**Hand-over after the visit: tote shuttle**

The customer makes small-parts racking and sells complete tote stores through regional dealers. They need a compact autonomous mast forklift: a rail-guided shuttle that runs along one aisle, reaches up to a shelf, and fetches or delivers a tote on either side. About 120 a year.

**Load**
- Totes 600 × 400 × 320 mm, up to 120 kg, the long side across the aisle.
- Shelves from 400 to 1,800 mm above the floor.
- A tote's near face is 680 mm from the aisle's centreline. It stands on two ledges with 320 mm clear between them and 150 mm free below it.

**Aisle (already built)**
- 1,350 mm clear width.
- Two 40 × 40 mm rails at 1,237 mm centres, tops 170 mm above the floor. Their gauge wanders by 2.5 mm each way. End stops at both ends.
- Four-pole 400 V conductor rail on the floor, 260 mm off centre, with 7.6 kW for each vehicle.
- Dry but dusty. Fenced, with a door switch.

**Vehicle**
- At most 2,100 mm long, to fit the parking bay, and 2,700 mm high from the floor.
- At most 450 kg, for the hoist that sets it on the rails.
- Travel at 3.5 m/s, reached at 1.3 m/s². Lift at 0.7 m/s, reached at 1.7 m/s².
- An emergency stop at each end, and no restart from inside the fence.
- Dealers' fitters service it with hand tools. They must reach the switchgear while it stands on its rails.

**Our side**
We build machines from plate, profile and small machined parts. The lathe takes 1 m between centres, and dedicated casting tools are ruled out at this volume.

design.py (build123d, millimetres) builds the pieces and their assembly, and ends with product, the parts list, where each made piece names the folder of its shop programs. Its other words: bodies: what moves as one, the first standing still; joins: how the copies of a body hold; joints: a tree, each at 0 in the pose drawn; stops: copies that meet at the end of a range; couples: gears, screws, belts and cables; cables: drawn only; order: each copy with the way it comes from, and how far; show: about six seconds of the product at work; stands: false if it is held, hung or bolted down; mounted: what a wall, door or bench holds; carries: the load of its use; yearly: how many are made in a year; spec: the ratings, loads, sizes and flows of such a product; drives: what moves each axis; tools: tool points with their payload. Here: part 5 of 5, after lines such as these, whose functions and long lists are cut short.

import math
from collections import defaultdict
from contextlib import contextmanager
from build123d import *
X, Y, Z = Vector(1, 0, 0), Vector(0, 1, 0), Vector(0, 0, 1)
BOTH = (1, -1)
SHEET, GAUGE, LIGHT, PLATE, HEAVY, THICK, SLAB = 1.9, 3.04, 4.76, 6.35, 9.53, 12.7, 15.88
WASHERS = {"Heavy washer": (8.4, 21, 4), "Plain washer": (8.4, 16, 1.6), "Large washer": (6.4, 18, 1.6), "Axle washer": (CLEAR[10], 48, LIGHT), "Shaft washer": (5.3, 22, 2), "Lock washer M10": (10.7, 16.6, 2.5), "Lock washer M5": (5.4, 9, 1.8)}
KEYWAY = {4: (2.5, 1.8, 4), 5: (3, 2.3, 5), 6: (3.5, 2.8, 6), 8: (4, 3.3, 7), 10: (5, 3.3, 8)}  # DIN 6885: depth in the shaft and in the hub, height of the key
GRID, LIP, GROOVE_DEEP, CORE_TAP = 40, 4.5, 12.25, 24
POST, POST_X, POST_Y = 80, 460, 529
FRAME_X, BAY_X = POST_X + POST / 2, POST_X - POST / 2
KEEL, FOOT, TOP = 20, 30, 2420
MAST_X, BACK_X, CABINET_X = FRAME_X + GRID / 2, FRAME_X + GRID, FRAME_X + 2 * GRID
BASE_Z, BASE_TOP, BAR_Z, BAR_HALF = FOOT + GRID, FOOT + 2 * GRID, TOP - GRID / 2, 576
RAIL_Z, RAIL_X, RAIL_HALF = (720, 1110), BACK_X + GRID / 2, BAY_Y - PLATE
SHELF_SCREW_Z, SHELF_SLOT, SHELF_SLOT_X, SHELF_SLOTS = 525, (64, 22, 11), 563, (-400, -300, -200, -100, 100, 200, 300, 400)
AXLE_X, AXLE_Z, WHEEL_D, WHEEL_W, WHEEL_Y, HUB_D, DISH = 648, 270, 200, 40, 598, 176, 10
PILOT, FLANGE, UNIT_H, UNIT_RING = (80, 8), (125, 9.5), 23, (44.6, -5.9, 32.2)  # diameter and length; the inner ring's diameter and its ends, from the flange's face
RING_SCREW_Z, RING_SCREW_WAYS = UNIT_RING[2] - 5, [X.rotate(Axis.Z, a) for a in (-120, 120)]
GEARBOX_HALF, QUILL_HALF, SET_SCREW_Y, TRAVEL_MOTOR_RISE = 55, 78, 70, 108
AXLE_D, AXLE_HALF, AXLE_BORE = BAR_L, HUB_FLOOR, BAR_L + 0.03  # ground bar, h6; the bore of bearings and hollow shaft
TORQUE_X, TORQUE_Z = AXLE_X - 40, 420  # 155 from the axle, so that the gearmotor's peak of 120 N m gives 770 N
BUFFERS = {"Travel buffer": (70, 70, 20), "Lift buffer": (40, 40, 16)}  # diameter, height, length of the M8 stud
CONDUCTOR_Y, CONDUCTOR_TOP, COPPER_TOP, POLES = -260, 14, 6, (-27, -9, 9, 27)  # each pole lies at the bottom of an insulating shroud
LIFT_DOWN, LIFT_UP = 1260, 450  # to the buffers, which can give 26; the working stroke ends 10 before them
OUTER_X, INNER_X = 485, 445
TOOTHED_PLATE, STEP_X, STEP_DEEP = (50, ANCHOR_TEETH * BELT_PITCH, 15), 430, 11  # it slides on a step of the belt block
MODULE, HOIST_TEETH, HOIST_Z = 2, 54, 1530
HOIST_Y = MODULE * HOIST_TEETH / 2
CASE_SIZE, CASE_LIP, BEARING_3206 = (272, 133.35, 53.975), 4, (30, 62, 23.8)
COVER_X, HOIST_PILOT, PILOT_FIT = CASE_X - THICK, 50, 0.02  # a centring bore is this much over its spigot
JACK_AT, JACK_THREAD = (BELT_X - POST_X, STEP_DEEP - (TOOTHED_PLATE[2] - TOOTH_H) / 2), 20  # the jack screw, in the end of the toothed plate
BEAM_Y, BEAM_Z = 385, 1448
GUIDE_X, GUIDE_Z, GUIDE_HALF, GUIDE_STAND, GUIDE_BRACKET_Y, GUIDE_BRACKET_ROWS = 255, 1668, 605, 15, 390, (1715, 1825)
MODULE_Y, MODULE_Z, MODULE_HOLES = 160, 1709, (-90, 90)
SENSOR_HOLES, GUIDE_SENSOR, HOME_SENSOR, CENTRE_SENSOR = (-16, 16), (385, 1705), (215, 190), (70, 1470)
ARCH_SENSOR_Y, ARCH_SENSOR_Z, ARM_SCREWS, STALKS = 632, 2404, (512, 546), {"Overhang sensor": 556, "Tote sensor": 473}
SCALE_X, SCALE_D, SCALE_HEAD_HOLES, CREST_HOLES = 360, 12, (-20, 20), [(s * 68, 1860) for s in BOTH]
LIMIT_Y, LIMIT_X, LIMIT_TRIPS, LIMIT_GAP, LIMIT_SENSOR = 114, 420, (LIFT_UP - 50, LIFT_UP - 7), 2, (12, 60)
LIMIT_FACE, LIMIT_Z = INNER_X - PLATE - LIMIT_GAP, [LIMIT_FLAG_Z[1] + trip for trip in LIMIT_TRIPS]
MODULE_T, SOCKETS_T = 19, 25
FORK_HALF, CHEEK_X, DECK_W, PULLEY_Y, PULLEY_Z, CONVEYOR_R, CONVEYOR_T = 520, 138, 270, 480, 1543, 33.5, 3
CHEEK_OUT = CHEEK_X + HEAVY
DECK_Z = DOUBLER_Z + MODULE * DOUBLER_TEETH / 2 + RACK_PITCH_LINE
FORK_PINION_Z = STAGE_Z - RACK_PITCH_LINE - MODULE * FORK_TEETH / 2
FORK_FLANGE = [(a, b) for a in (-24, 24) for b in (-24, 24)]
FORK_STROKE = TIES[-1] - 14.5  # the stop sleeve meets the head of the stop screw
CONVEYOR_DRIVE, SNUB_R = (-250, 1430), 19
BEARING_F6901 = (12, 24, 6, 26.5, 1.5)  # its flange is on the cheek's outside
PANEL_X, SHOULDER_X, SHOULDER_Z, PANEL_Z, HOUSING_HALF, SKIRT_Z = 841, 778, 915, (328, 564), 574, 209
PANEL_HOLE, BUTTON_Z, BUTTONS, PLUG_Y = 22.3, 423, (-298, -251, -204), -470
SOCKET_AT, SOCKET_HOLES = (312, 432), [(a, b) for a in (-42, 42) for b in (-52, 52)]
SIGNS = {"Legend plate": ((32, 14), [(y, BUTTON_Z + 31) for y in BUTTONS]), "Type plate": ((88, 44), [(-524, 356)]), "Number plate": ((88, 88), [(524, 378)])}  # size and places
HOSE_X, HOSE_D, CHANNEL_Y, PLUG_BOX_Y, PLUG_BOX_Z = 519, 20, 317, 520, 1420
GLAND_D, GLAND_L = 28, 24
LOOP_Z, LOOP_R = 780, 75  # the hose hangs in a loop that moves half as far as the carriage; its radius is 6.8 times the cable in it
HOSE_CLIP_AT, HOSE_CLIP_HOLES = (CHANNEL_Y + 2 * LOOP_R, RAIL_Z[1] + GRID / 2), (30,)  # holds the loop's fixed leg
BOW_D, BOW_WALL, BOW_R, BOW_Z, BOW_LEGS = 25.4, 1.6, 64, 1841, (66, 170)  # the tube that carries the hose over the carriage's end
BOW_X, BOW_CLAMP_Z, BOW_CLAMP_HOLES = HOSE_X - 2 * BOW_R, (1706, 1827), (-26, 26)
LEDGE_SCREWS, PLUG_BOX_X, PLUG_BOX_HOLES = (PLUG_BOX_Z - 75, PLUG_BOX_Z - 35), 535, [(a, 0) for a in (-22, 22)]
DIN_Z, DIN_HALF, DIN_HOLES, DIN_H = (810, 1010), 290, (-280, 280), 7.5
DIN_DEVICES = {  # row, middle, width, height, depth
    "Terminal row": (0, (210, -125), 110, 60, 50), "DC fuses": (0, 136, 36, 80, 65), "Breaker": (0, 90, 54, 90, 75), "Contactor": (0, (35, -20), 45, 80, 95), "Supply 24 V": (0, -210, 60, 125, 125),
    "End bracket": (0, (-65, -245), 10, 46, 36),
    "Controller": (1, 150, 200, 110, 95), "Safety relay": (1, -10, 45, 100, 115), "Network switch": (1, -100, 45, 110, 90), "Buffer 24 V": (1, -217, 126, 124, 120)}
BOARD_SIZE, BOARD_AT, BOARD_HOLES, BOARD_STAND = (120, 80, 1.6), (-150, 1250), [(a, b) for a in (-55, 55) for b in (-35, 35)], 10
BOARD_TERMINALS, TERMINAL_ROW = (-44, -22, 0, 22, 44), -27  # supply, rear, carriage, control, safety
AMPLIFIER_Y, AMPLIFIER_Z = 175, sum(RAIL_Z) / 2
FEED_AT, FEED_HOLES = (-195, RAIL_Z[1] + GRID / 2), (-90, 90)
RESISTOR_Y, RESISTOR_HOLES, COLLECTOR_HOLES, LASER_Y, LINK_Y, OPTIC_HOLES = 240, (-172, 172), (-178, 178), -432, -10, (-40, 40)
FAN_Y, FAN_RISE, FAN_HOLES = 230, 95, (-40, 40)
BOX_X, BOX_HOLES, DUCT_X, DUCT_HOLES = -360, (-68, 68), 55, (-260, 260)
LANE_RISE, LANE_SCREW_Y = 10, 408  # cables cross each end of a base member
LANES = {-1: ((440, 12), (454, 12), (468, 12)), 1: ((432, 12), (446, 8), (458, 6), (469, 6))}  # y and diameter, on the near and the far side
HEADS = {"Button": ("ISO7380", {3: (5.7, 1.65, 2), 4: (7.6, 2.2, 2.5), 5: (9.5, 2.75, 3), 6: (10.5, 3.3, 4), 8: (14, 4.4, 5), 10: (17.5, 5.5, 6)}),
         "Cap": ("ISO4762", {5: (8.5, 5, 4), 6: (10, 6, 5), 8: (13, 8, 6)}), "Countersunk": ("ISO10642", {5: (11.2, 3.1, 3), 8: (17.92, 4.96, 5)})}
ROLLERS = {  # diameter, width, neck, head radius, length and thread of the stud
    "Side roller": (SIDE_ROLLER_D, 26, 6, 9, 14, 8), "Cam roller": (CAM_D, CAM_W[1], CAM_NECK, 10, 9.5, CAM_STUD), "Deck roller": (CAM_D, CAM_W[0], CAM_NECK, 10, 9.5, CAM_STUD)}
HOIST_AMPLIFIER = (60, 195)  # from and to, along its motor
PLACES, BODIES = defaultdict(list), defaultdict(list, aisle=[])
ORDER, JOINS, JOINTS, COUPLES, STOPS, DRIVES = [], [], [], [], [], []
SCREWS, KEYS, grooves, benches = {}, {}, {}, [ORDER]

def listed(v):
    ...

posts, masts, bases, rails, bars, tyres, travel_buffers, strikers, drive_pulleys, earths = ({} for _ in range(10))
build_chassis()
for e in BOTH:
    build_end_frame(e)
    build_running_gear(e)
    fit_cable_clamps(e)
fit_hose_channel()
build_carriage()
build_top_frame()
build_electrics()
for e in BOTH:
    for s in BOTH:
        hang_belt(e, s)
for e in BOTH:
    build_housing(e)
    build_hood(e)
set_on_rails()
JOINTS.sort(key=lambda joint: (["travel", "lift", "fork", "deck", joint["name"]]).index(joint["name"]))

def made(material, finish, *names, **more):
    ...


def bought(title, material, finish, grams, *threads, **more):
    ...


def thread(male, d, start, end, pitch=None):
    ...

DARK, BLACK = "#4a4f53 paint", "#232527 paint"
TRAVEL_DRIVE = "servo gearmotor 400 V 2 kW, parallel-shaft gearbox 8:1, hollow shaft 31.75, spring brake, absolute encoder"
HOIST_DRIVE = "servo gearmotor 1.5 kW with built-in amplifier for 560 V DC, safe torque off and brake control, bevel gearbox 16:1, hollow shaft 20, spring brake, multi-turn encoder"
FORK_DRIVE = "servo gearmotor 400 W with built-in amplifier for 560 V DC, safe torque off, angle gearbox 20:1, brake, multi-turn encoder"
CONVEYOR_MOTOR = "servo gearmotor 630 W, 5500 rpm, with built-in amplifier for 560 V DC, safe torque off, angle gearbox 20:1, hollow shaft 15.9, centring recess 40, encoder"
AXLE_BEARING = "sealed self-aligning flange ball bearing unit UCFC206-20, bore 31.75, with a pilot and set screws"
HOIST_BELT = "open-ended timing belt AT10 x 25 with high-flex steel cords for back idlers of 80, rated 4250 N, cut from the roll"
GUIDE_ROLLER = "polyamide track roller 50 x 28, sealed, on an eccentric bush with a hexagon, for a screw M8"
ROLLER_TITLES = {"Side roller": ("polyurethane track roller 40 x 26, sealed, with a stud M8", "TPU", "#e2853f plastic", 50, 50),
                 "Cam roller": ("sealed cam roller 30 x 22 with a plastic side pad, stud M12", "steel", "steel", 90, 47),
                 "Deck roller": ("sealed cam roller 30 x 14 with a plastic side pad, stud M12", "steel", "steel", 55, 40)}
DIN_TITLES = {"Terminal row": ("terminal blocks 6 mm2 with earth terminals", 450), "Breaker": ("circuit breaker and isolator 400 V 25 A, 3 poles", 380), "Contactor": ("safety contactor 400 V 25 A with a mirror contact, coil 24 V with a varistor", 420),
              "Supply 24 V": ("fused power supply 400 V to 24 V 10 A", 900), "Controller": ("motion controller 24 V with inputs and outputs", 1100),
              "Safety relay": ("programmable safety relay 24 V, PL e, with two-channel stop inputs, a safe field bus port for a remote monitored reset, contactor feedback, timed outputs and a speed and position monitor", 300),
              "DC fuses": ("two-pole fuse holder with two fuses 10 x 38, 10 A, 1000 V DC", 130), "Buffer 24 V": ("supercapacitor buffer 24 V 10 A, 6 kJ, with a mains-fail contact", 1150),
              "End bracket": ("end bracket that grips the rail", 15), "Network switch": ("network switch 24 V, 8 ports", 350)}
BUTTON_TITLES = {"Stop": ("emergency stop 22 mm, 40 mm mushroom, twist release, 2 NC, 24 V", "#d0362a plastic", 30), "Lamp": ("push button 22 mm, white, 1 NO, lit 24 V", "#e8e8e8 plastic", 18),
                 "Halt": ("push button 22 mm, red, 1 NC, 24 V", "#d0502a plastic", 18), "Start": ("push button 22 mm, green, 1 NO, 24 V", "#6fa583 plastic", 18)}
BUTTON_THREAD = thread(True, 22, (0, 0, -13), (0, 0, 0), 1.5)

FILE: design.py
pieces = {
    **made("aluminium 6061-T6", "#c4c6c8 aluminium", "Side plate", "Inner plate", "Inner arch", "Chassis spacer", "Rail link", "Foot plate", "Head plate", "Roller block", "Outer end plate", "Inner end plate",
           "Plate spacer", "Thrust block", "Gear case", "Gear cover", "Belt block", "Guide bracket", "Fork cheek", "Fork tie", "Switch bracket", "Rod holder", "Middle stage", "Tie gusset", "Lift striker", "Bed rail", "Leaf packing",
           "Centring ring", "Buffer seat"),
    **made("aluminium 6063-T6", "#d6d8da aluminium", "Corner post", "Guide post", "Base member", "Cross rail", "Top bar", "Carriage beam", "Side guide"),
    **made("aluminium 5052-H32", "#c4c6c8 aluminium", "Bay liner", "Top arch", "Sensor arm", "Cable shelf", "Hood prop", "Crest bracket", "Limit bracket"),
    **made("aluminium 5052-H32", DARK, "Guide strip"),
    **made("aluminium 6061-T6", "#2f3032 paint", "Fork deck", "Bush housing"),
    **made("aluminium 6061-T6", "#e9eaec paint", "Wheel hub"),
    **made("mild steel S235", "zinc steel", "Rail hook", "Axle washer", "Clamp plate", "Jack plate", "Housing stay", "Plug ledge", "Fork flag", "Limit flag"),
    **made("mild steel S235", "blackened steel", "Roller plate", "Torque arm"),
    **made("mild steel S235", "#2f3032 paint", "Deck rib"),
    **made("spring steel", "blackened spring steel", "Roller leaf"),
    **made("mild steel S235", "#e9eaec paint", "Hose bow"),
    **made("mild steel S235", DARK, "Wheel carrier"),
    **made("steel DC01", DARK, "Housing front", "Housing cheek"),
    **made("steel DC01", "#77797b paint", "Centre tie", "Hose channel", "Hose guard"),
    **made("galvanised steel DX51D", "zinc steel", "Mounting plate"),
    **made("steel C45", "blackened steel", "Driven shaft", "Counter shaft", "Hoist gear", "Rack", "Fork pinion", "Doubling pinion", "Conveyor shaft", "Idler sleeve", "Idler pin"),
    **made("alloy steel 42CrMo4", "steel", "Axle"),
    **made("phosphor bronze", "bronze", "Pinion block"),
    **made("acetal (POM)", "#2a2a2a plastic", "Tilt pad"),
    **made("acetal (POM)", "#d9d9d6 plastic", "Slider bed"),
    **made("ABS", "#f2f2ee plastic", "Hood", inside="#232527 plastic"),  # from sheet with a white face and a black back
    **made("ABS", "#45494d plastic", "Louvre", "Louvre rib", "Hood batten"),
    **made("FR4", "green", "Fuse board"),
    **{name: {"bought": f"{HEADS[kind][0]} M{d}x{length}", "finish": "zinc steel"} for name, (kind, d, length) in SCREWS.items()},
    **{name: bought(f"round-ended feather key {w} x {KEYWAY[w][2]} x {length}", "steel C45", "steel", round(w * KEYWAY[w][2] * length * 0.0075, 1)) for name, (w, length) in KEYS.items()},
    **{f"Bearing {size} {which} ring": bought(f"sealed {kind} ball bearing {size}-2RS, {d} x {outside} x {width}", "bearing steel 100Cr6", "steel", grams * share)
       for size, kind, (d, outside, width, *_), grams in (("3206", "double-row", BEARING_3206, 290), ("F6901", "flanged", BEARING_F6901, 12))
       for which, share in (("inner", 0.3), ("outer", 0.7))},
    **{kind: bought(title, material, finish, grams) for kind, (title, material, finish, grams, _) in ROLLER_TITLES.items()},
    **{kind + " stud": bought(title, "steel", "zinc steel", grams, thread(True, ROLLERS[kind][5], (0, 0, 0), (0, 0, -ROLLERS[kind][4]))) for kind, (title, *_, grams) in ROLLER_TITLES.items()},
    "Guide roller": bought(GUIDE_ROLLER, "PA6", "#38393b plastic", 80),
    "Guide roller bush": bought(GUIDE_ROLLER, "steel", "zinc steel", 40),
    **{name: bought(title + ", with a spring clip for 35 mm rail", "PC", "#b9bcbe plastic", grams) for name, (title, grams) in DIN_TITLES.items()},
    "Slot nut": bought("T-slot nut for profile, slot 8, M8, drop-in with ball, steel, with teeth that bond through the anodising", "mild steel", "zinc steel", 12.6, thread(False, 8, (0, 0, 1.2), (0, 0, -6.4))),
    **{f"Lock nut M{d}": {"bought": f"ISO10511 M{d}", "finish": "zinc steel"} for d in (4, 5, 6, 8)},
    "Sensor nut": {"bought": "ISO4035 M12x1", "finish": "zinc steel"},
    "Clinch stud": {"bought": "STUD M6x16", "finish": DARK},
    "Clinch nut": {"bought": "CLINCH M6"},
    "Circlip": bought("shaft circlip DIN 471 25 x 1.2, groove 23.9 x 1.3", "spring steel", "blackened spring steel", 1.9),
    "Set screw": {"bought": "ISO4026 M8x12"},
    "Bearing set screw": {"bought": "ISO4026 M6x6"},
    "Flange bearing": bought(AXLE_BEARING, "cast iron", DARK, 1100),
    "Flange bearing ring": bought(AXLE_BEARING, "bearing steel 100Cr6", "steel", 200, *[thread(False, 6, *[listed(way * d / 2 + Z * RING_SCREW_Z) for d in (UNIT_RING[0], AXLE_BORE)]) for way in RING_SCREW_WAYS]),
    "Dowel pin": {"bought": "ISO2338 8x60"},
    "Case dowel": {"bought": "ISO2338 8x20"},
    "Standoff": {"bought": "STANDOFF M3x10"},
    **{name: bought(title + " {} x {} x {}".format(*WASHERS[name]), "steel", "zinc steel", grams) for name, title, grams in (
        ("Heavy washer", "thick washer DIN 7349", 9), ("Plain washer", "plain washer ISO 7089", 1.8), ("Large washer", "large washer", 2.8), ("Shaft washer", "shaft end washer", 5.6),
        ("Lock washer M10", "wedge-lock washer pair", 2.2), ("Lock washer M5", "wedge-lock washer pair", 0.5))},
    "Stop sleeve": bought("spacer sleeve 8.4 x 16 x 12", "steel", "zinc steel", 14),
    "Guide sleeve": bought("spacer sleeve 5.3 x 18 x 15", "aluminium", "aluminium", 9),
    "End cap": bought("soft cover cap for profile 40 x 40", "TPE", "#55585a plastic", 6),
    **{name: bought(f"cellular polyurethane buffer {d} x {high} on a steel base with a stud M8, {joules} J", "polyurethane rubber", "black rubber", grams, thread(True, 8, (0, 0, 0), (0, 0, -stud)))
       for (name, (d, high, stud)), joules, grams in zip(BUFFERS.items(), (450, 80), (250, 65))},
    "Torque bush": bought("bonded rubber bush between two steel sleeves, 10 x 40 x 32 / 36, for 1.2 kN radial", "rubber", "black rubber", 150),
    "Tyre": bought("cast polyurethane tread 200 x 40 x 176, 92 Shore A", "polyurethane rubber", "#e2853f plastic", 340),
    "Travel gearmotor": bought(TRAVEL_DRIVE, "aluminium", BLACK, 27000, thread(False, 10, *[(TORQUE_X - AXLE_X, y - GEARBOX_HALF, TORQUE_Z - AXLE_Z) for y in (0, 20)])),
    "Travel quill": bought(TRAVEL_DRIVE, "steel", "steel", 1900, *[thread(False, 8, (-28, 0, s * SET_SCREW_Y), (-AXLE_BORE / 2, 0, s * SET_SCREW_Y)) for s in BOTH]),
    "Hoist gearmotor": bought(HOIST_DRIVE, "aluminium", BLACK, 12500),
    "Hoist quill": bought(HOIST_DRIVE, "steel", "steel", 450),
    "Fork gearmotor": bought(FORK_DRIVE, "aluminium", BLACK, 3600, *[thread(False, 5, (0, a, b), (14, a, b)) for a, b in FORK_FLANGE]),
    "Fork output shaft": bought(FORK_DRIVE, "steel", "steel", 210, thread(False, 5, (0, 0, 0), (0, 0, 14))),
    "Conveyor gearmotor": bought(CONVEYOR_MOTOR, "aluminium", BLACK, 3300, *[thread(False, 5, (0, a, b), (14, a, b)) for a, b in FORK_FLANGE]),
    "Conveyor quill": bought(CONVEYOR_MOTOR, "steel", "steel", 200),
    "Hoist belt": bought(HOIST_BELT, "TPU", "#1c1c1d plastic", 340),
    "Hoist loop": bought(HOIST_BELT, "polyurethane rubber", "black rubber", 205, flexible=True),
    "Toothed plate": bought("tensioning clamp plate for timing belt AT10 x 25, 7 teeth, slotted, with a thread M6 in its end", "aluminium", "aluminium", 120,
                            thread(False, 6, *[(0, JACK_AT[1] - STEP_DEEP, TOOTHED_PLATE[1] / 2 - z) for z in (0, JACK_THREAD)])),
    "Hoist idler": bought("flanged idler pulley AT10, 20 teeth, on sealed bearings, bore 17", "aluminium", "aluminium", 240),
    "Back idler": bought("smooth flanged idler 80 on sealed bearings, bore 17", "PA6", "#c9c9c4 plastic", 230),
    "Hoist pulley": bought("timing pulley AT10, 25 teeth, 25 mm belt, bore 25, keyway on a tooth's centre line", "aluminium", "aluminium", 310),
    "Conveyor belt": bought("timing belt T5 x 25 with nylon-faced teeth and a grip back, endless", "rubber", "#242425 rubber", 200, flexible=True),
    "Conveyor pulley": bought("timing pulley T5, 44 teeth, 25 mm belt, bore 12, keyway", "aluminium", "aluminium", 270),
    "End pulley": bought("idler pulley T5, 44 teeth, on sealed bearings, bore 17", "PA6", "#58595b plastic", 190),
    "Snub roller": bought("smooth idler 38 on sealed bearings, bore 17", "PA6", "#38393b plastic", 80),
    "Photo sensor": bought("photoelectric sensor 24 V with M8 plug", "ABS", "#6d7073 plastic", 45),
    **{name: bought(title, "stainless steel 304", "#6d7073 paint", 60, thread(True, 8, (0, 0, 0), (0, 0, -10.5)))
       for name, title in (("Overhang sensor", "light barrier 24 V on a rod M8"), ("Tote sensor", "side-looking barrel sensor 24 V, stud M8"))},
    "Limit sensor": bought("inductive safety sensor 24 V, M12 x 1, flush, range 4 mm, with two outputs that open when it sees steel", "stainless steel 304", "stainless steel", 35, thread(True, 12, (0, 0, 0), (0, 0, LIMIT_SENSOR[1]), 1)),
    "Input module": bought("field input module 24 V, 10 M12 sockets", "PBT-GF30", "#a9adb4 plastic", 380),
    "Scale rod": bought("magnetic position scale on a rod 12 x 2400", "stainless steel 304", "stainless steel", 950, thread(True, 8, (0, 0, 0), (0, 0, -PLATE))),
    "Scale head": bought("absolute read head 24 V for a magnetic scale", "aluminium", BLACK, 250, *[thread(False, 5, (0, y, 0), (0, y, -12)) for y in SCALE_HEAD_HOLES]),
    "Terminal box": bought("terminal box IP54 with terminals for motors and sensors", "aluminium", "#a5a7a9 paint", 1800),
    "Cable duct": bought("aluminium cable duct 38 x 34", "aluminium", "aluminium", 450),
    "Collector": bought("sprung current collector, 4 poles, 400 V 40 A", "PA6-GF30", "#3a3c3e plastic", 1500),
    "Distance laser": bought("laser distance sensor 24 V, 100 m", "aluminium", "#6d7073 paint", 700),
    "Data link": bought("optical data transceiver 24 V", "aluminium", "#3a3c3e paint", 600),
    "Braking resistor": bought("braking resistor 47 ohm 1 kW in a case, with thermal switch", "steel", "#55595d paint", 3800),
    "Amplifier": bought("servo amplifier 560 V DC, 8 A, 20 A peak, with field bus, safe torque off, safe brake control and heat sink", "aluminium", "#1d1e20 paint", 14500),
    "Supply module": bought("regenerative supply module 400 V 10 kW with line filter, DC link, and a brake chopper for a mains failure", "aluminium", "#1d1e20 paint", 11000),
    "Fan": bought("cabinet fan 24 V 6 W, 120 x 38, on a bracket", "PBT-GF30", "black plastic", 340),
    "DIN rail": bought("mounting rail EN 60715, 35 x 7.5", "steel", "zinc steel", 200),
    "Plug box": bought("heavy-duty connector 690 V 35 A with signal contacts, base, hood and glands", "aluminium", "#c2c4c5 paint", 900, *[thread(False, 5, (a, b, 0), (a, b, 12)) for a, b in PLUG_BOX_HOLES]),
    "Bow clamp": bought("hinged pipe clip 25.4 on a foot, for two M5", "PA6", "grey plastic", 45),
    "Hose clip": bought("hinged conduit clip 20 on a foot, for one M8", "PA6", "grey plastic", 20),
    "Bow bush": bought("rubber bush for a tube end 25.4 x 1.6, bore 20", "rubber", "grey rubber", 2),
    **{name: bought("hinged strain relief clamp for cables of " + ", ".join(str(d) for _, d in LANES[s]), "PA6", "black plastic", 20) for name, s in (("Near cable clamp", -1), ("Far cable clamp", 1))},
    "Grommet": bought("oval rubber grommet for a slot 64 x 22, 2 mm panel", "rubber", "black rubber", 5, flexible=True),
    "Edge guard": bought("rubber edge guard for an opening 200 x 65, 3 mm panel", "rubber", "black rubber", 16, flexible=True),
    "Earth lug": bought("toothed ring terminal M8 for a 6 mm2 earth wire", "copper, tinned", "tin", 3),
    **{f"{name} button": bought(title, "PA6", finish, grams, BUTTON_THREAD) for name, (title, finish, grams) in BUTTON_TITLES.items()},
    **{f"{name} contacts": bought(title, "PA6", "grey plastic", 32, thread(False, 22, (0, 0, 0), (0, 0, -13), 1.5)) for name, (title, *_) in BUTTON_TITLES.items()},
    "Stop legend": bought("yellow legend disc 72 for a stop button", "PC", "#f2dd38 plastic", 5),
    **{name: bought(f"self-adhesive blank {name.lower()} {w} x {h}", "PC", "#f2f2ee plastic", round(w * h * 0.0012, 1)) for name, ((w, h), _) in SIGNS.items()},
    "Blanking plug": bought("blanking plug 22 mm", "PA6", "#45494d plastic", 7, BUTTON_THREAD),
    "Button nut": bought("fixing ring M22 x 1.5", "PA6", "grey plastic", 3, thread(False, 22, (0, 0, 0), (0, 0, -6), 1.5)),
    "Service socket": bought("service socket for a hand pendant, with a spring lid", "PA6", "#9ea3a8 plastic", 240),
    "Aisle rail": bought("running rail of the racking, 40 x 40, on feet, with end stops", "steel", "zinc steel", 14000),
    "Conductor rail": bought("insulated conductor rail of the aisle, 4 poles, finger-safe, 400 V 60 A", "PVC", "#d8d8d6 plastic", 4000),
}

GEAR_FACE, AMPLIFIER_FOOT = CABINET_X + 24, CABINET_X + 60  # where cables meet the switchgear and the amplifiers


def cable(d, *corners, body="chassis", finish="black rubber", bend=3.5):
    # Straight runs from corner to corner, bent at so many diameters; the ties that hold them to the frame every 300 are left off
    corners = [Vector(p) for p in corners]
    ways = [(b - a).normalized() for a, b in zip(corners, corners[1:])]
    points = [(corners[0], ways[0])]
    for corner, a, b in zip(corners[1:], ways, ways[1:]):
        reach = bend * d * math.tan(math.radians(a.get_angle(b)) / 2)
        points += [(corner - a * reach, a), (corner + b * reach, b)] * (reach > 0.1)
    points.append((corners[-1], ways[-1]))
    return {"d": d, "finish": finish, "through": [[body, listed(p), listed(way)] for k, (p, way) in enumerate(points) if not k or (p - points[k - 1][0]).length > 0.1]}


def bond(*corners, body="chassis"):
    return cable(4, *corners, body=body, finish="#86b83a plastic")


def into_hood(e, y, x, z=690):
    """Up through a slot of the shelf, and under the cross rail into the hood."""
    return [(e * SHELF_SLOT_X, y, 480), (e * SHELF_SLOT_X, y, 595), (e * x, y, z)]


def along_side(s, lane):
    """From the front over the base member, through the hollow side beam, to the rear; on the far side it climbs high above the braking resistor."""
    y, over = s * LANES[s][lane][0], BASE_TOP + LANE_RISE
    half = [(140, y + s * 65, 80), (330, y, 80), (470, y, over), (578, y, over)]
    return [(-578, y, 230 + 15 * lane)] + [(-x, y, z) for x, y, z in half[::-1]] + half + [(578, y, (230 if s < 0 else 445) + 15 * lane)]


def to_rear(s, lane, front_y, front_x=GEAR_FACE):
    """From the front hood to the rear end."""
    run = along_side(s, lane)
    return into_hood(-1, front_y, front_x)[::-1] + [(-578, front_y, run[0][2]), *run]


def end_to_end(s, lane, front_y, rear_y, front_x=GEAR_FACE, rear_x=AMPLIFIER_FOOT, rear_z=690):
    """From the front hood into the rear one."""
    run = to_rear(s, lane, front_y, front_x)
    return run + [(SHELF_SLOT_X, rear_y, run[-1][2])] + into_hood(1, rear_y, rear_x, rear_z)[1:]


def pole(name, side, y=0, k=0, deep=0):
    """A terminal on the top (1) or the bottom (-1) of a device on the front rails."""
    row, middle, _, height, _ = DIN_DEVICES[name]
    return Vector(-GEAR_FACE - deep, y - (middle[k] if isinstance(middle, tuple) else middle), DIN_Z[row] + side * height / 2)


def jumper(d, a, b, rise):
    level = (max if rise > 0 else min)(a.Z, b.Z) + rise
    return cable(d, a, (a.X, a.Y, level), (b.X, b.Y, level), b)


def down_from(start, level, x, y):
    """From a terminal down to a level, and across."""
    return [start, (start.X, start.Y, level), (x, y, level)]


def terminal(k):
    return Vector(-CABINET_X - BOARD_STAND - 6, -BOARD_AT[0] - BOARD_TERMINALS[k], BOARD_AT[1] + TERMINAL_ROW - 4)


def to_board(d, k, *corners):
    last, end = Vector(corners[-1]), terminal(k)
    return cable(d, *corners, (last.X, last.Y, 1085), (end.X, end.Y, 1170), end)


def limit_lead(k):
    """From a limit sensor along the top bar, over the head plate, down the guide post's outer groove, and over the mounting plate to the safety relay."""
    tail, face, groove = LIMIT_SENSOR[1] - LIMIT_FACE, -BACK_X - LIGHT - 2.5, -BACK_X + 8 - 5 * k
    across, down, high, level = LIMIT_Y + 41 - 6 * k, 30 + 4.5 * k, TOP - GRID - 3 - 5 * k, 1362 + 6 * k
    end = pole("Safety relay", 1, 15 * k, 0, 45)
    return cable(4, (tail, LIMIT_Y, LIMIT_Z[k]), (tail + 20, LIMIT_Y, LIMIT_Z[k]), (tail + 20, across, LIMIT_Z[k]), (tail + 20, across, high), (face, across, high), (face, down, high),
                 (face, down, 2290 - 15 * k), (face, GRID / 2, 2275 - 15 * k), (groove, GRID / 2, 2245 - 15 * k), (groove, GRID / 2, level), (-610, GRID / 2, level), (end.X, end.Y, level), end, finish="#a9acaf plastic")


def in_duct(lane):
    """From the carriage's terminal box through the duct under its near beam."""
    y = -BEAM_Y - GRID / 2 + 11 * lane
    return [(BOX_X + 55, -290 + 20 * lane, 1411), (-250 + 12 * lane, -290 + 20 * lane, 1411), (-250 + 12 * lane, y, 1411), (355 - 14 * lane, y, 1411)]


UNDER_AMPLIFIER, OVER_AMPLIFIER, CONTACTS_X, BOX_TOP = RAIL_Z[0] + GRID + 5, RAIL_Z[1] - GRID - 5, PANEL_X - SHEET / 2 - 45, BEAM_Z + 18
HOSE_Y, HOIST_MOTOR_X, HOIST_PLUG_Z = -CHANNEL_Y, COVER_X - 55, HOIST_Z + 65

FIXED_LEG, SOCKETS_X, LOWEST = -HOSE_CLIP_AT[0], INNER_X - SOCKETS_T, LOOP_Z - LIFT_DOWN / 2
# The hose's loop rises in its trough half as far as the carriage; it is drawn where it hangs lowest
lift_hose = cable(HOSE_D, (-PLUG_BOX_X, -PLUG_BOX_Y, PLUG_BOX_Z + 168), (-PLUG_BOX_X, -PLUG_BOX_Y, 1800), (-HOSE_X, -390, 1800), (-HOSE_X, -390, 1690), (-HOSE_X, FIXED_LEG, HOSE_CLIP_AT[1] + 60),
                  (-HOSE_X, FIXED_LEG, HOSE_CLIP_AT[1] - 20), finish="white plastic", bend=3.2)
lift_hose["through"] += cable(HOSE_D, (-HOSE_X, FIXED_LEG, LOWEST + LOOP_R), (-HOSE_X, FIXED_LEG, LOWEST), (-HOSE_X, HOSE_Y, LOWEST), (-HOSE_X, HOSE_Y, LOWEST + LOOP_R), bend=LOOP_R / HOSE_D)["through"]
lift_hose["through"] += cable(HOSE_D, (-HOSE_X, HOSE_Y, BOW_Z - BOW_LEGS[0]), (-HOSE_X, HOSE_Y, BOW_Z + BOW_R), (-BOW_X, HOSE_Y, BOW_Z + BOW_R), (-BOW_X, HOSE_Y, BOX_TOP), body="carriage", bend=BOW_R / HOSE_D)["through"]

# Supply rails
#   400 V, 3 phases, 25 A: conductor rail, both Collectors, Terminal row, Breaker, both Contactors in series; feeds the Supply module
#   560 V DC, 18 A: Supply module to both Amplifiers, and on through the near side beam to the DC fuses, all in 6 mm2. Only behind the fuses, 10 A in each pole, does the section drop to 1.5 mm2: Terminal row, white hose, carriage (8 A, 13 A peak).
#     The module feeds braking energy back to the rail; the Braking resistor takes only a stop without mains
#   24 V, 10 A: Supply 24 V, ahead of the contactors, through the Buffer 24 V to the Fuse board. J2 (5 A): Amplifiers, Supply module, travel brakes, rear fan; J3 (5 A): carriage; J4 (3 A): Network switch and Controller; J5 (2 A): Safety relay
#     Without mains the buffer holds all four for 20 s, and its contact tells the Safety relay, which stops each axis on its motor (1.1 s from 4 m/s) before the brakes close
# Motors
#   Travel gearmotors: each on one hybrid cable with its brake and encoder (2.5 mm2, 20 A peak); the rear one from the far Amplifier, the front one from the near Amplifier through the near side beam
#   Hoist, fork and conveyor gearmotors: built-in amplifiers, each on one hybrid cable from the Terminal box. The two hoists are geared together over the field bus, and stop if they differ by 1 mm
#   The white hose (bore 16) holds one chain-rated hybrid cable of 11, for a radius of 6.8 diameters: DC link and earth 3 x 1.5 mm2, 24 V, both torque-off channels and the field bus
# Field bus
#   Controller, Network switch, far side beam, far Amplifier, near Amplifier, Supply module; and Controller, Terminal row, white hose, Terminal box; and Safety relay, Network switch, Data link
# Sensors
#   Distance laser and Data link: Network switch; arch sensors and the home sensor, which is the lift's lower limit: inputs of the Amplifiers; both Limit sensors, its upper speed check and limit: Safety relay, two channels each
#   Rear guide sensors, Overhang sensors and Tote sensors: the Input modules; front guide sensors, fork centre sensor and Scale head: the Terminal box
# Fans: the front one on an output of the Controller, the rear one on the far Amplifier
# Stop circuit
#   Each Stop button has two channels of its own to the Safety relay, which brakes all axes, then takes the torque off every amplifier on two channels and drops both Contactors.
#   Each Contactor has a cable of its own for its coil and its mirror contact. Each amplifier cuts its own brake through a varistor, before its torque goes.
#   After a stop, and whenever its supply returns, the relay stays off until it is reset from outside the fence: the key station at the aisle's door sends a safe field bus telegram over the Data link, and only while the door is shut.
#   Nothing on the vehicle resets it; the Lamp button only shows and clears messages. The station and the link's fixed half belong to the aisle, and are left out
#   Push buttons and Service socket have a cable of their own: the front ones to the Controller, the rear ones to inputs of the near Amplifier
# Earth
#   The fourth pole of the conductor rail, both Collectors, earth terminals of the Terminal rows; from there a core in every 400 V and 560 V cable, and 6 mm2 bonds to Mounting plate, front Cross rail and front Guide post
#   The rear Guide post is bonded to the earth bar of the Amplifiers, each housing to its Guide post, and the carriage to the earth core in the Terminal box; toothed slot nuts bond the rest of the frame
# The drives are unguarded: it works in a fenced aisle, whose door switches the conductor rail off
cables = [
    lift_hose,
    cable(HOSE_D, (-PLUG_BOX_X, -PLUG_BOX_Y, PLUG_BOX_Z - GLAND_L), (-PLUG_BOX_X, -PLUG_BOX_Y, 625), (-570, -440, 615), (-565, -310, 615), (-GEAR_FACE, -248, 625), pole("Terminal row", -1, -38), finish="white plastic"),
    # Mains
    cable(12, (-556, -218, 145), (-556, -218, 300), *into_hood(-1, -218, GEAR_FACE), pole("Terminal row", -1, -8)),
    cable(12, pole("Terminal row", -1, 28), *to_rear(-1, 0, -182), (578, CONDUCTOR_Y, 230), (578, CONDUCTOR_Y, 145)),
    jumper(8, pole("Terminal row", 1, 30), pole("Breaker", 1, -10), 40),
    jumper(8, pole("Breaker", -1), pole("Contactor", -1), -40),
    jumper(8, pole("Contactor", 1, -6), pole("Contactor", 1, 6, 1), 40),
    jumper(6, pole("Breaker", -1, 12, 0, 25), pole("Supply 24 V", -1, 0, 0, 25), -38),
    cable(12, start := pole("Contactor", -1, 0, 1, 38), start - Z * 45, *end_to_end(1, 0, 116, 118, GEAR_FACE + 38, 650, 660), (815, 20, 700), (815, -120, 1260), (CABINET_X + 180, -120, 1260)),
    # Earth
    *[bond(earths[lug], (earths[lug].X, earths[lug].Y, z), (-GEAR_FACE, pole("Terminal row", 1, y).Y, z), pole("Terminal row", 1, y)) for lug, y, z in (("plate", -42, 900), ("rail", -50, 865))],
    *[bond(start := earths["housing", e], (start.X, -e * 75, start.Z), (e * 740, -e * 75, (lug := earths["post", e][0]).Z), (lug.X, -e * 75, lug.Z), lug) for e in BOTH],
    *[bond(lug := earths["post", e][1], (lug.X, -e * 100, lug.Z), (e * SHELF_SLOT_X, -e * 100, 520), *into_hood(e, -e * 100, end[0])[1:], (e * end[0], -e * 100, end[1]))
      for e, end in ((1, (AMPLIFIER_FOOT, UNDER_AMPLIFIER)), (-1, (GEAR_FACE, pole("Terminal row", -1).Z)))],
    bond(earths["beam"], earths["beam"] + X * 20, earths["beam"] + Vector(20, 32), (BOX_X + 55, earths["beam"].Y + 32, BEAM_Z), body="carriage"),
    # DC link and braking resistor
    cable(12, (700, -175, FEED_AT[1] + 26), (700, -175, OVER_AMPLIFIER)),
    jumper(12, Vector(700, -50, OVER_AMPLIFIER), Vector(700, 60, OVER_AMPLIFIER), 55),
    cable(12, start := pole("DC fuses", -1), start - Z * 25, *into_hood(-1, -120, GEAR_FACE)[:0:-1], (-SHELF_SLOT_X, -120, 330), (-600, -120, 245), (-600, -300, 245),
          *along_side(-1, 1), (SHELF_SLOT_X, -200, 245), *into_hood(1, -200, AMPLIFIER_FOOT)[1:], (AMPLIFIER_FOOT, -200, UNDER_AMPLIFIER)),
    jumper(6, pole("DC fuses", 1, 0, 0, 10), pole("Terminal row", 1, 10, 0, 10), 30),
    cable(8, (560, RESISTOR_Y - 155, 135), (560, 50, 135), (560, 50, 300), *into_hood(1, 84, 640, 680), (700, 0, 720), (740, 0, 1260), (740, FEED_AT[0] + 135, 1260)),
    # Travel motors
    cable(12, (AXLE_X + 80, 365, 378), (778, 365, 378), (778, 365, 505), (SHELF_SLOT_X, 300, 505), *into_hood(1, 300, AMPLIFIER_FOOT)[1:], (AMPLIFIER_FOOT, 300, UNDER_AMPLIFIER)),
    cable(12, (-AXLE_X - 80, -365, 378), (-775, -365, 378), (-775, -365, 215), (-680, -468, 120), *along_side(-1, 2)[2:], (600, -118, 260), *into_hood(1, -118, AMPLIFIER_FOOT), (AMPLIFIER_FOOT, -118, UNDER_AMPLIFIER)),
    # 24 V
    cable(5, pole("Supply 24 V", 1, 15), pole("Buffer 24 V", -1, 8)),
    to_board(5, 0, pole("Buffer 24 V", 1, -15)),
    to_board(5, 1, pole("Terminal row", 1, 21, 1)),
    to_board(5, 2, pole("Terminal row", 1, 7, 1)),
    to_board(5, 3, pole("Network switch", 1, 14)),
    to_board(5, 4, pole("Safety relay", 1, 10)),
    jumper(8, pole("Terminal row", 1, -40, 1, 10), pole("Terminal row", 1, -15, 0, 10), 70),
    cable(4, (-GEAR_FACE, -FAN_Y, FEED_AT[1] + FAN_RISE - 60), pole("Controller", 1, -80)),
    cable(4, (GEAR_FACE, FAN_Y, FEED_AT[1] + FAN_RISE - 60), (GEAR_FACE, FAN_Y, 1140), (AMPLIFIER_FOOT, FAN_Y, 1100), (AMPLIFIER_FOOT, FAN_Y, OVER_AMPLIFIER)),
    # Stop circuit; the cable to the Amplifiers carries both torque-off channels and their 24 V
    cable(6, *down_from(pole("Safety relay", -1, 12, 0, 51), 930, -655, 84), *into_hood(-1, 84, 655)[:0:-1], (-SHELF_SLOT_X, 84, 500), (-755, 60, 500), (-755, 0, BUTTON_Z), (-CONTACTS_X, 0, BUTTON_Z)),
    cable(6, *down_from(pole("Safety relay", -1, -10, 0, 51), 905, -730, 216), *to_rear(1, 3, 216, 730), (755, 469, 490), (755, 469, 530), (755, 0, 530), (755, 0, BUTTON_Z), (CONTACTS_X, 0, BUTTON_Z)),
    cable(6, pole("Safety relay", -1, -5, 0, 30), pole("Contactor", 1, -15, 1, 30)),
    cable(6, start := pole("Safety relay", -1, -17, 0, 30), start - Z * 30, (end := pole("Contactor", 1, 10, 0, 30)) + Z * 30, end),
    jumper(4, pole("Buffer 24 V", -1, -45, 0, 12), pole("Safety relay", -1, 3, 0, 12), -16),
    cable(6, *down_from(pole("Safety relay", -1, 12), 928, -GEAR_FACE, 115), pole("Terminal row", 1, -10, 1)),
    cable(8, start := pole("Terminal row", -1, 48, 1), start - Z * 45, *end_to_end(1, 1, 184, 200), (AMPLIFIER_FOOT, 200, UNDER_AMPLIFIER)),
    jumper(8, Vector(660, -50, OVER_AMPLIFIER), Vector(660, 60, OVER_AMPLIFIER), 45),
    *[limit_lead(k) for k in range(len(LIMIT_Z))],
    # Field bus
    jumper(5, pole("Network switch", 1, 0, 0, 20), pole("Controller", 1, 40, 0, 20), 50),
    jumper(5, pole("Safety relay", 1, -10, 0, 20), pole("Controller", 1, 80, 0, 20), 25),
    jumper(5, pole("Safety relay", 1, 14, 0, 30), pole("Network switch", 1, -14, 0, 30), 25),
    cable(6, pole("Controller", -1, -85), pole("Terminal row", 1, -25)),
    cable(6, *down_from(pole("Network switch", -1, -16, 0, 36), 885, -745, 200), *end_to_end(1, 2, 200, 216, 745), (AMPLIFIER_FOOT, 216, UNDER_AMPLIFIER)),
    jumper(6, Vector(770, -50, OVER_AMPLIFIER), Vector(770, 60, OVER_AMPLIFIER), 35),
    cable(6, (740, -230, OVER_AMPLIFIER), (740, -230, FEED_AT[1] + 26)),
    cable(6, (-556, -LINK_Y, BASE_TOP - 2), (-556, -LINK_Y, 150), (-556, 284, 150), *into_hood(-1, 284, 640), (-640, 284, 928), (-640, 108, 928), (-640, 108, 955)),
    cable(6, (-556, -LASER_Y - 20, BASE_TOP - 2), (-556, -LASER_Y - 20, 200), (-556, 300, 400), *into_hood(-1, 300, 625), (-625, 300, 928), (-625, 90, 928), (-625, 90, 955)),
    # Buttons and sensors
    *[lead for e in BOTH for lead in (
        *[cable(4, (e * CONTACTS_X, e * (a + 8), BUTTON_Z), (e * (CONTACTS_X - 20), e * (a + 8), BUTTON_Z), (e * (CONTACTS_X - 20), e * (b - 8), BUTTON_Z), (e * CONTACTS_X, e * (b - 8), BUTTON_Z)) for a, b in zip(BUTTONS, BUTTONS[1:])],
        cable(4, *[(e * x, e * y, SOCKET_AT[1]) for x, y in ((PANEL_X - 34, SOCKET_AT[0]), (CONTACTS_X - 20, SOCKET_AT[0]), (CONTACTS_X - 20, BUTTONS[-1] + 8), (CONTACTS_X, BUTTONS[-1] + 8))]))],
    cable(6, (-CONTACTS_X, 8 - BUTTONS[0], BUTTON_Z), (-750, 8 - BUTTONS[0], BUTTON_Z), (-750, 316, 480), *into_hood(-1, 316, 660), (-775, 316, 925), (-775, -200, 925), (-GEAR_FACE - 30, -200, 925), pole("Controller", -1, -50, 0, 30)),
    cable(6, (CONTACTS_X, BUTTONS[0] - 8, BUTTON_Z), (750, BUTTONS[0] - 8, BUTTON_Z), (750, -300, 480), *into_hood(1, -300, AMPLIFIER_FOOT), (AMPLIFIER_FOOT, -300, UNDER_AMPLIFIER)),
    cable(4, (FRAME_X + 8, HOME_SENSOR[0] + 21, HOME_SENSOR[1] + 8), (FRAME_X + 8, 280, HOME_SENSOR[1] + 8), (FRAME_X + 8, 280, 490), (SHELF_SLOT_X, 280, 490), *into_hood(1, 280, AMPLIFIER_FOOT)[1:], (AMPLIFIER_FOOT, 280, UNDER_AMPLIFIER)),
    *[cable(4, (-8 * s, s * (ARCH_SENSOR_Y + 8), ARCH_SENSOR_Z - 21), (-8 * s, s * (ARCH_SENSOR_Y + 8), 2365), (-8 * s, s * POST_Y, 2378), (50, s * POST_Y, 2408), (338, s * POST_Y, 2408), (358, s * POST_Y, TOP + 3),
            (500, s * POST_Y, TOP + 3), (552, s * 550, TOP + 3), (552, s * 550, 2365), (FRAME_X + 3, s * 550, 2340), (FRAME_X + 3, s * 550, 1000), (560, s * 345, 950), (680, s * 345, 950), (680, s * (AMPLIFIER_Y + 142), 950)) for s in BOTH],
    # Carriage
    cable(10, (-HOIST_MOTOR_X, -290, BOX_TOP), (-HOIST_MOTOR_X, -290, HOIST_PLUG_Z), (-HOIST_MOTOR_X, HOIST_Y + HOIST_AMPLIFIER[0], HOIST_PLUG_Z), body="carriage"),
    cable(10, *in_duct(0), (355, -320, 1411), (265, -320, 1411), (265, -320, HOIST_PLUG_Z), (HOIST_MOTOR_X, -320, HOIST_PLUG_Z), (HOIST_MOTOR_X, -HOIST_Y - HOIST_AMPLIFIER[1], HOIST_PLUG_Z), body="carriage"),
    cable(8, *in_duct(1)[:-1], (322, -394, 1411), (322, -394, 1380), (300, 250, 1380), (255, 315, 1411), (CHEEK_OUT + 36, 315, FORK_PINION_Z), (CHEEK_OUT + 36, 270, FORK_PINION_Z), body="carriage"),
    cable(6, *in_duct(-1), (392, -300, 1411), (392, -300, MODULE_Z + 12), (392, -MODULE_Y, MODULE_Z + 12), (SOCKETS_X, -MODULE_Y, MODULE_Z + 12), body="carriage"),
    cable(8, (BOX_X + 55, -215, 1440), (-240, -215, 1440), (-240, 5, FORK_PINION_Z), (36 - CHEEK_X, 5, FORK_PINION_Z), (36 - CHEEK_X, CONVEYOR_DRIVE[0] + 215, 1440), body="carriage"),
    cable(4, (8 - CHEEK_X, CENTRE_SENSOR[0] + 21, CENTRE_SENSOR[1] + 8), (8 - CHEEK_X, 110, CENTRE_SENSOR[1] + 8), (8 - CHEEK_X, 110, 1425), (8 - CHEEK_X, 155, 1425), (-265, 155, 1425), (-265, -198, 1425), (BOX_X + 55, -198, 1425), body="carriage"),
    cable(5, *[(SOCKETS_X - x, s * (MODULE_Y - 62), MODULE_Z + 12) for x, s in ((0, -1), (25, -1), (25, 1), (0, 1))], body="carriage"),
    cable(5, (-SCALE_X, -29, 1845), (-SCALE_X, -70, 1845), (-410, -130, 1820), (-410, -270, 1820), (-410, -270, BOX_TOP), body="carriage"),
    *[cable(4, (GUIDE_X + 5, y, z := GUIDE_Z + 32 + 6 * k), (GUIDE_X + 28, y, z), (GUIDE_X + 28, MODULE_Y + 31 * k, z), (SOCKETS_X, MODULE_Y + 31 * k, MODULE_Z - 12), body="carriage")
      for k, y in enumerate(STALKS.values())],
    *[cable(4, (GUIDE_X + 5, y := s * STALKS["Overhang sensor"], 1636), (GUIDE_X + 28, y, 1636), (GUIDE_X + 28, y := s * MODULE_Y - 31, 1636), (370, y, MODULE_Z - 12), (SOCKETS_X, y, MODULE_Z - 12), body="carriage") for s in BOTH],
    cable(4, (GUIDE_X + 5, 0, 1706), (300, 0, 1706), (370, MODULE_Y - 62, MODULE_Z - 12), (SOCKETS_X, MODULE_Y - 62, MODULE_Z - 12), body="carriage"),
    *[cable(4, (x, s * 403, GUIDE_SENSOR[1] - 21), (x, s * 403, 1625), *rest, body="carriage") for s in BOTH for x, rest in (
        (GUIDE_SENSOR[0] - 8 * s, [(378, s * 340, 1625), (378, s * (MODULE_Y + 62), 1625), (378, s * (MODULE_Y + 62), MODULE_Z - 12), (SOCKETS_X, s * (MODULE_Y + 62), MODULE_Z - 12)]),
        (-GUIDE_SENSOR[0] - 8 * s, [(-400, 45 * s - 292, 1625), (-400, 45 * s - 292, BOX_TOP)]))],
]

BELT_TURN = round(math.degrees(2 * FORK_STROKE / (CONVEYOR_R + CONVEYOR_T / 2)))  # moves the belts as far as the deck goes

product = {
    "name": "Multi-level warehouse shuttle with lift and telescopic fork",
    "yearly": 120,
    "pieces": pieces,
    "bodies": BODIES,
    "joins": JOINS,
    "joints": JOINTS,
    "stops": STOPS,
    "couples": COUPLES,
    "drives": DRIVES,
    "tools": [{"on": "Fork deck-1", "at": [0, 0, DECK_Z + LIGHT], "payload_kg": 120}],
    "carries": [{"on": ["Fork deck-1"], "newtons": 1180}, {"on": ["Slider bed-1", "Slider bed-2"], "newtons": 1180}],
    "cables": cables,
    "order": ORDER,
    "mounted": BODIES["aisle"],
    "stands": False,
    "show": [{"move": {"travel": -600, "lift": -800}, "seconds": 1.2}, {"move": {"fork": -FORK_STROKE}, "seconds": 0.8}, {"move": {"lift": -740}, "seconds": 0.3},
             {"move": {"fork": 0, "conveyor": -BELT_TURN}, "seconds": 1.6}, {"move": {"travel": 600, "lift": 300}, "seconds": 1.6}, {"move": {"fork": FORK_STROKE, "conveyor": -2 * BELT_TURN}, "seconds": 1.6},
             {"move": {"lift": 240}, "seconds": 0.3}, {"move": {"fork": 0}, "seconds": 0.8}, {"move": {"travel": 0, "lift": 0}, "seconds": 1.0}],
    "spec": {"grams": 515000, "volts": 400, "watts": 7600, "size": [None, None, TOP + 9]},
}
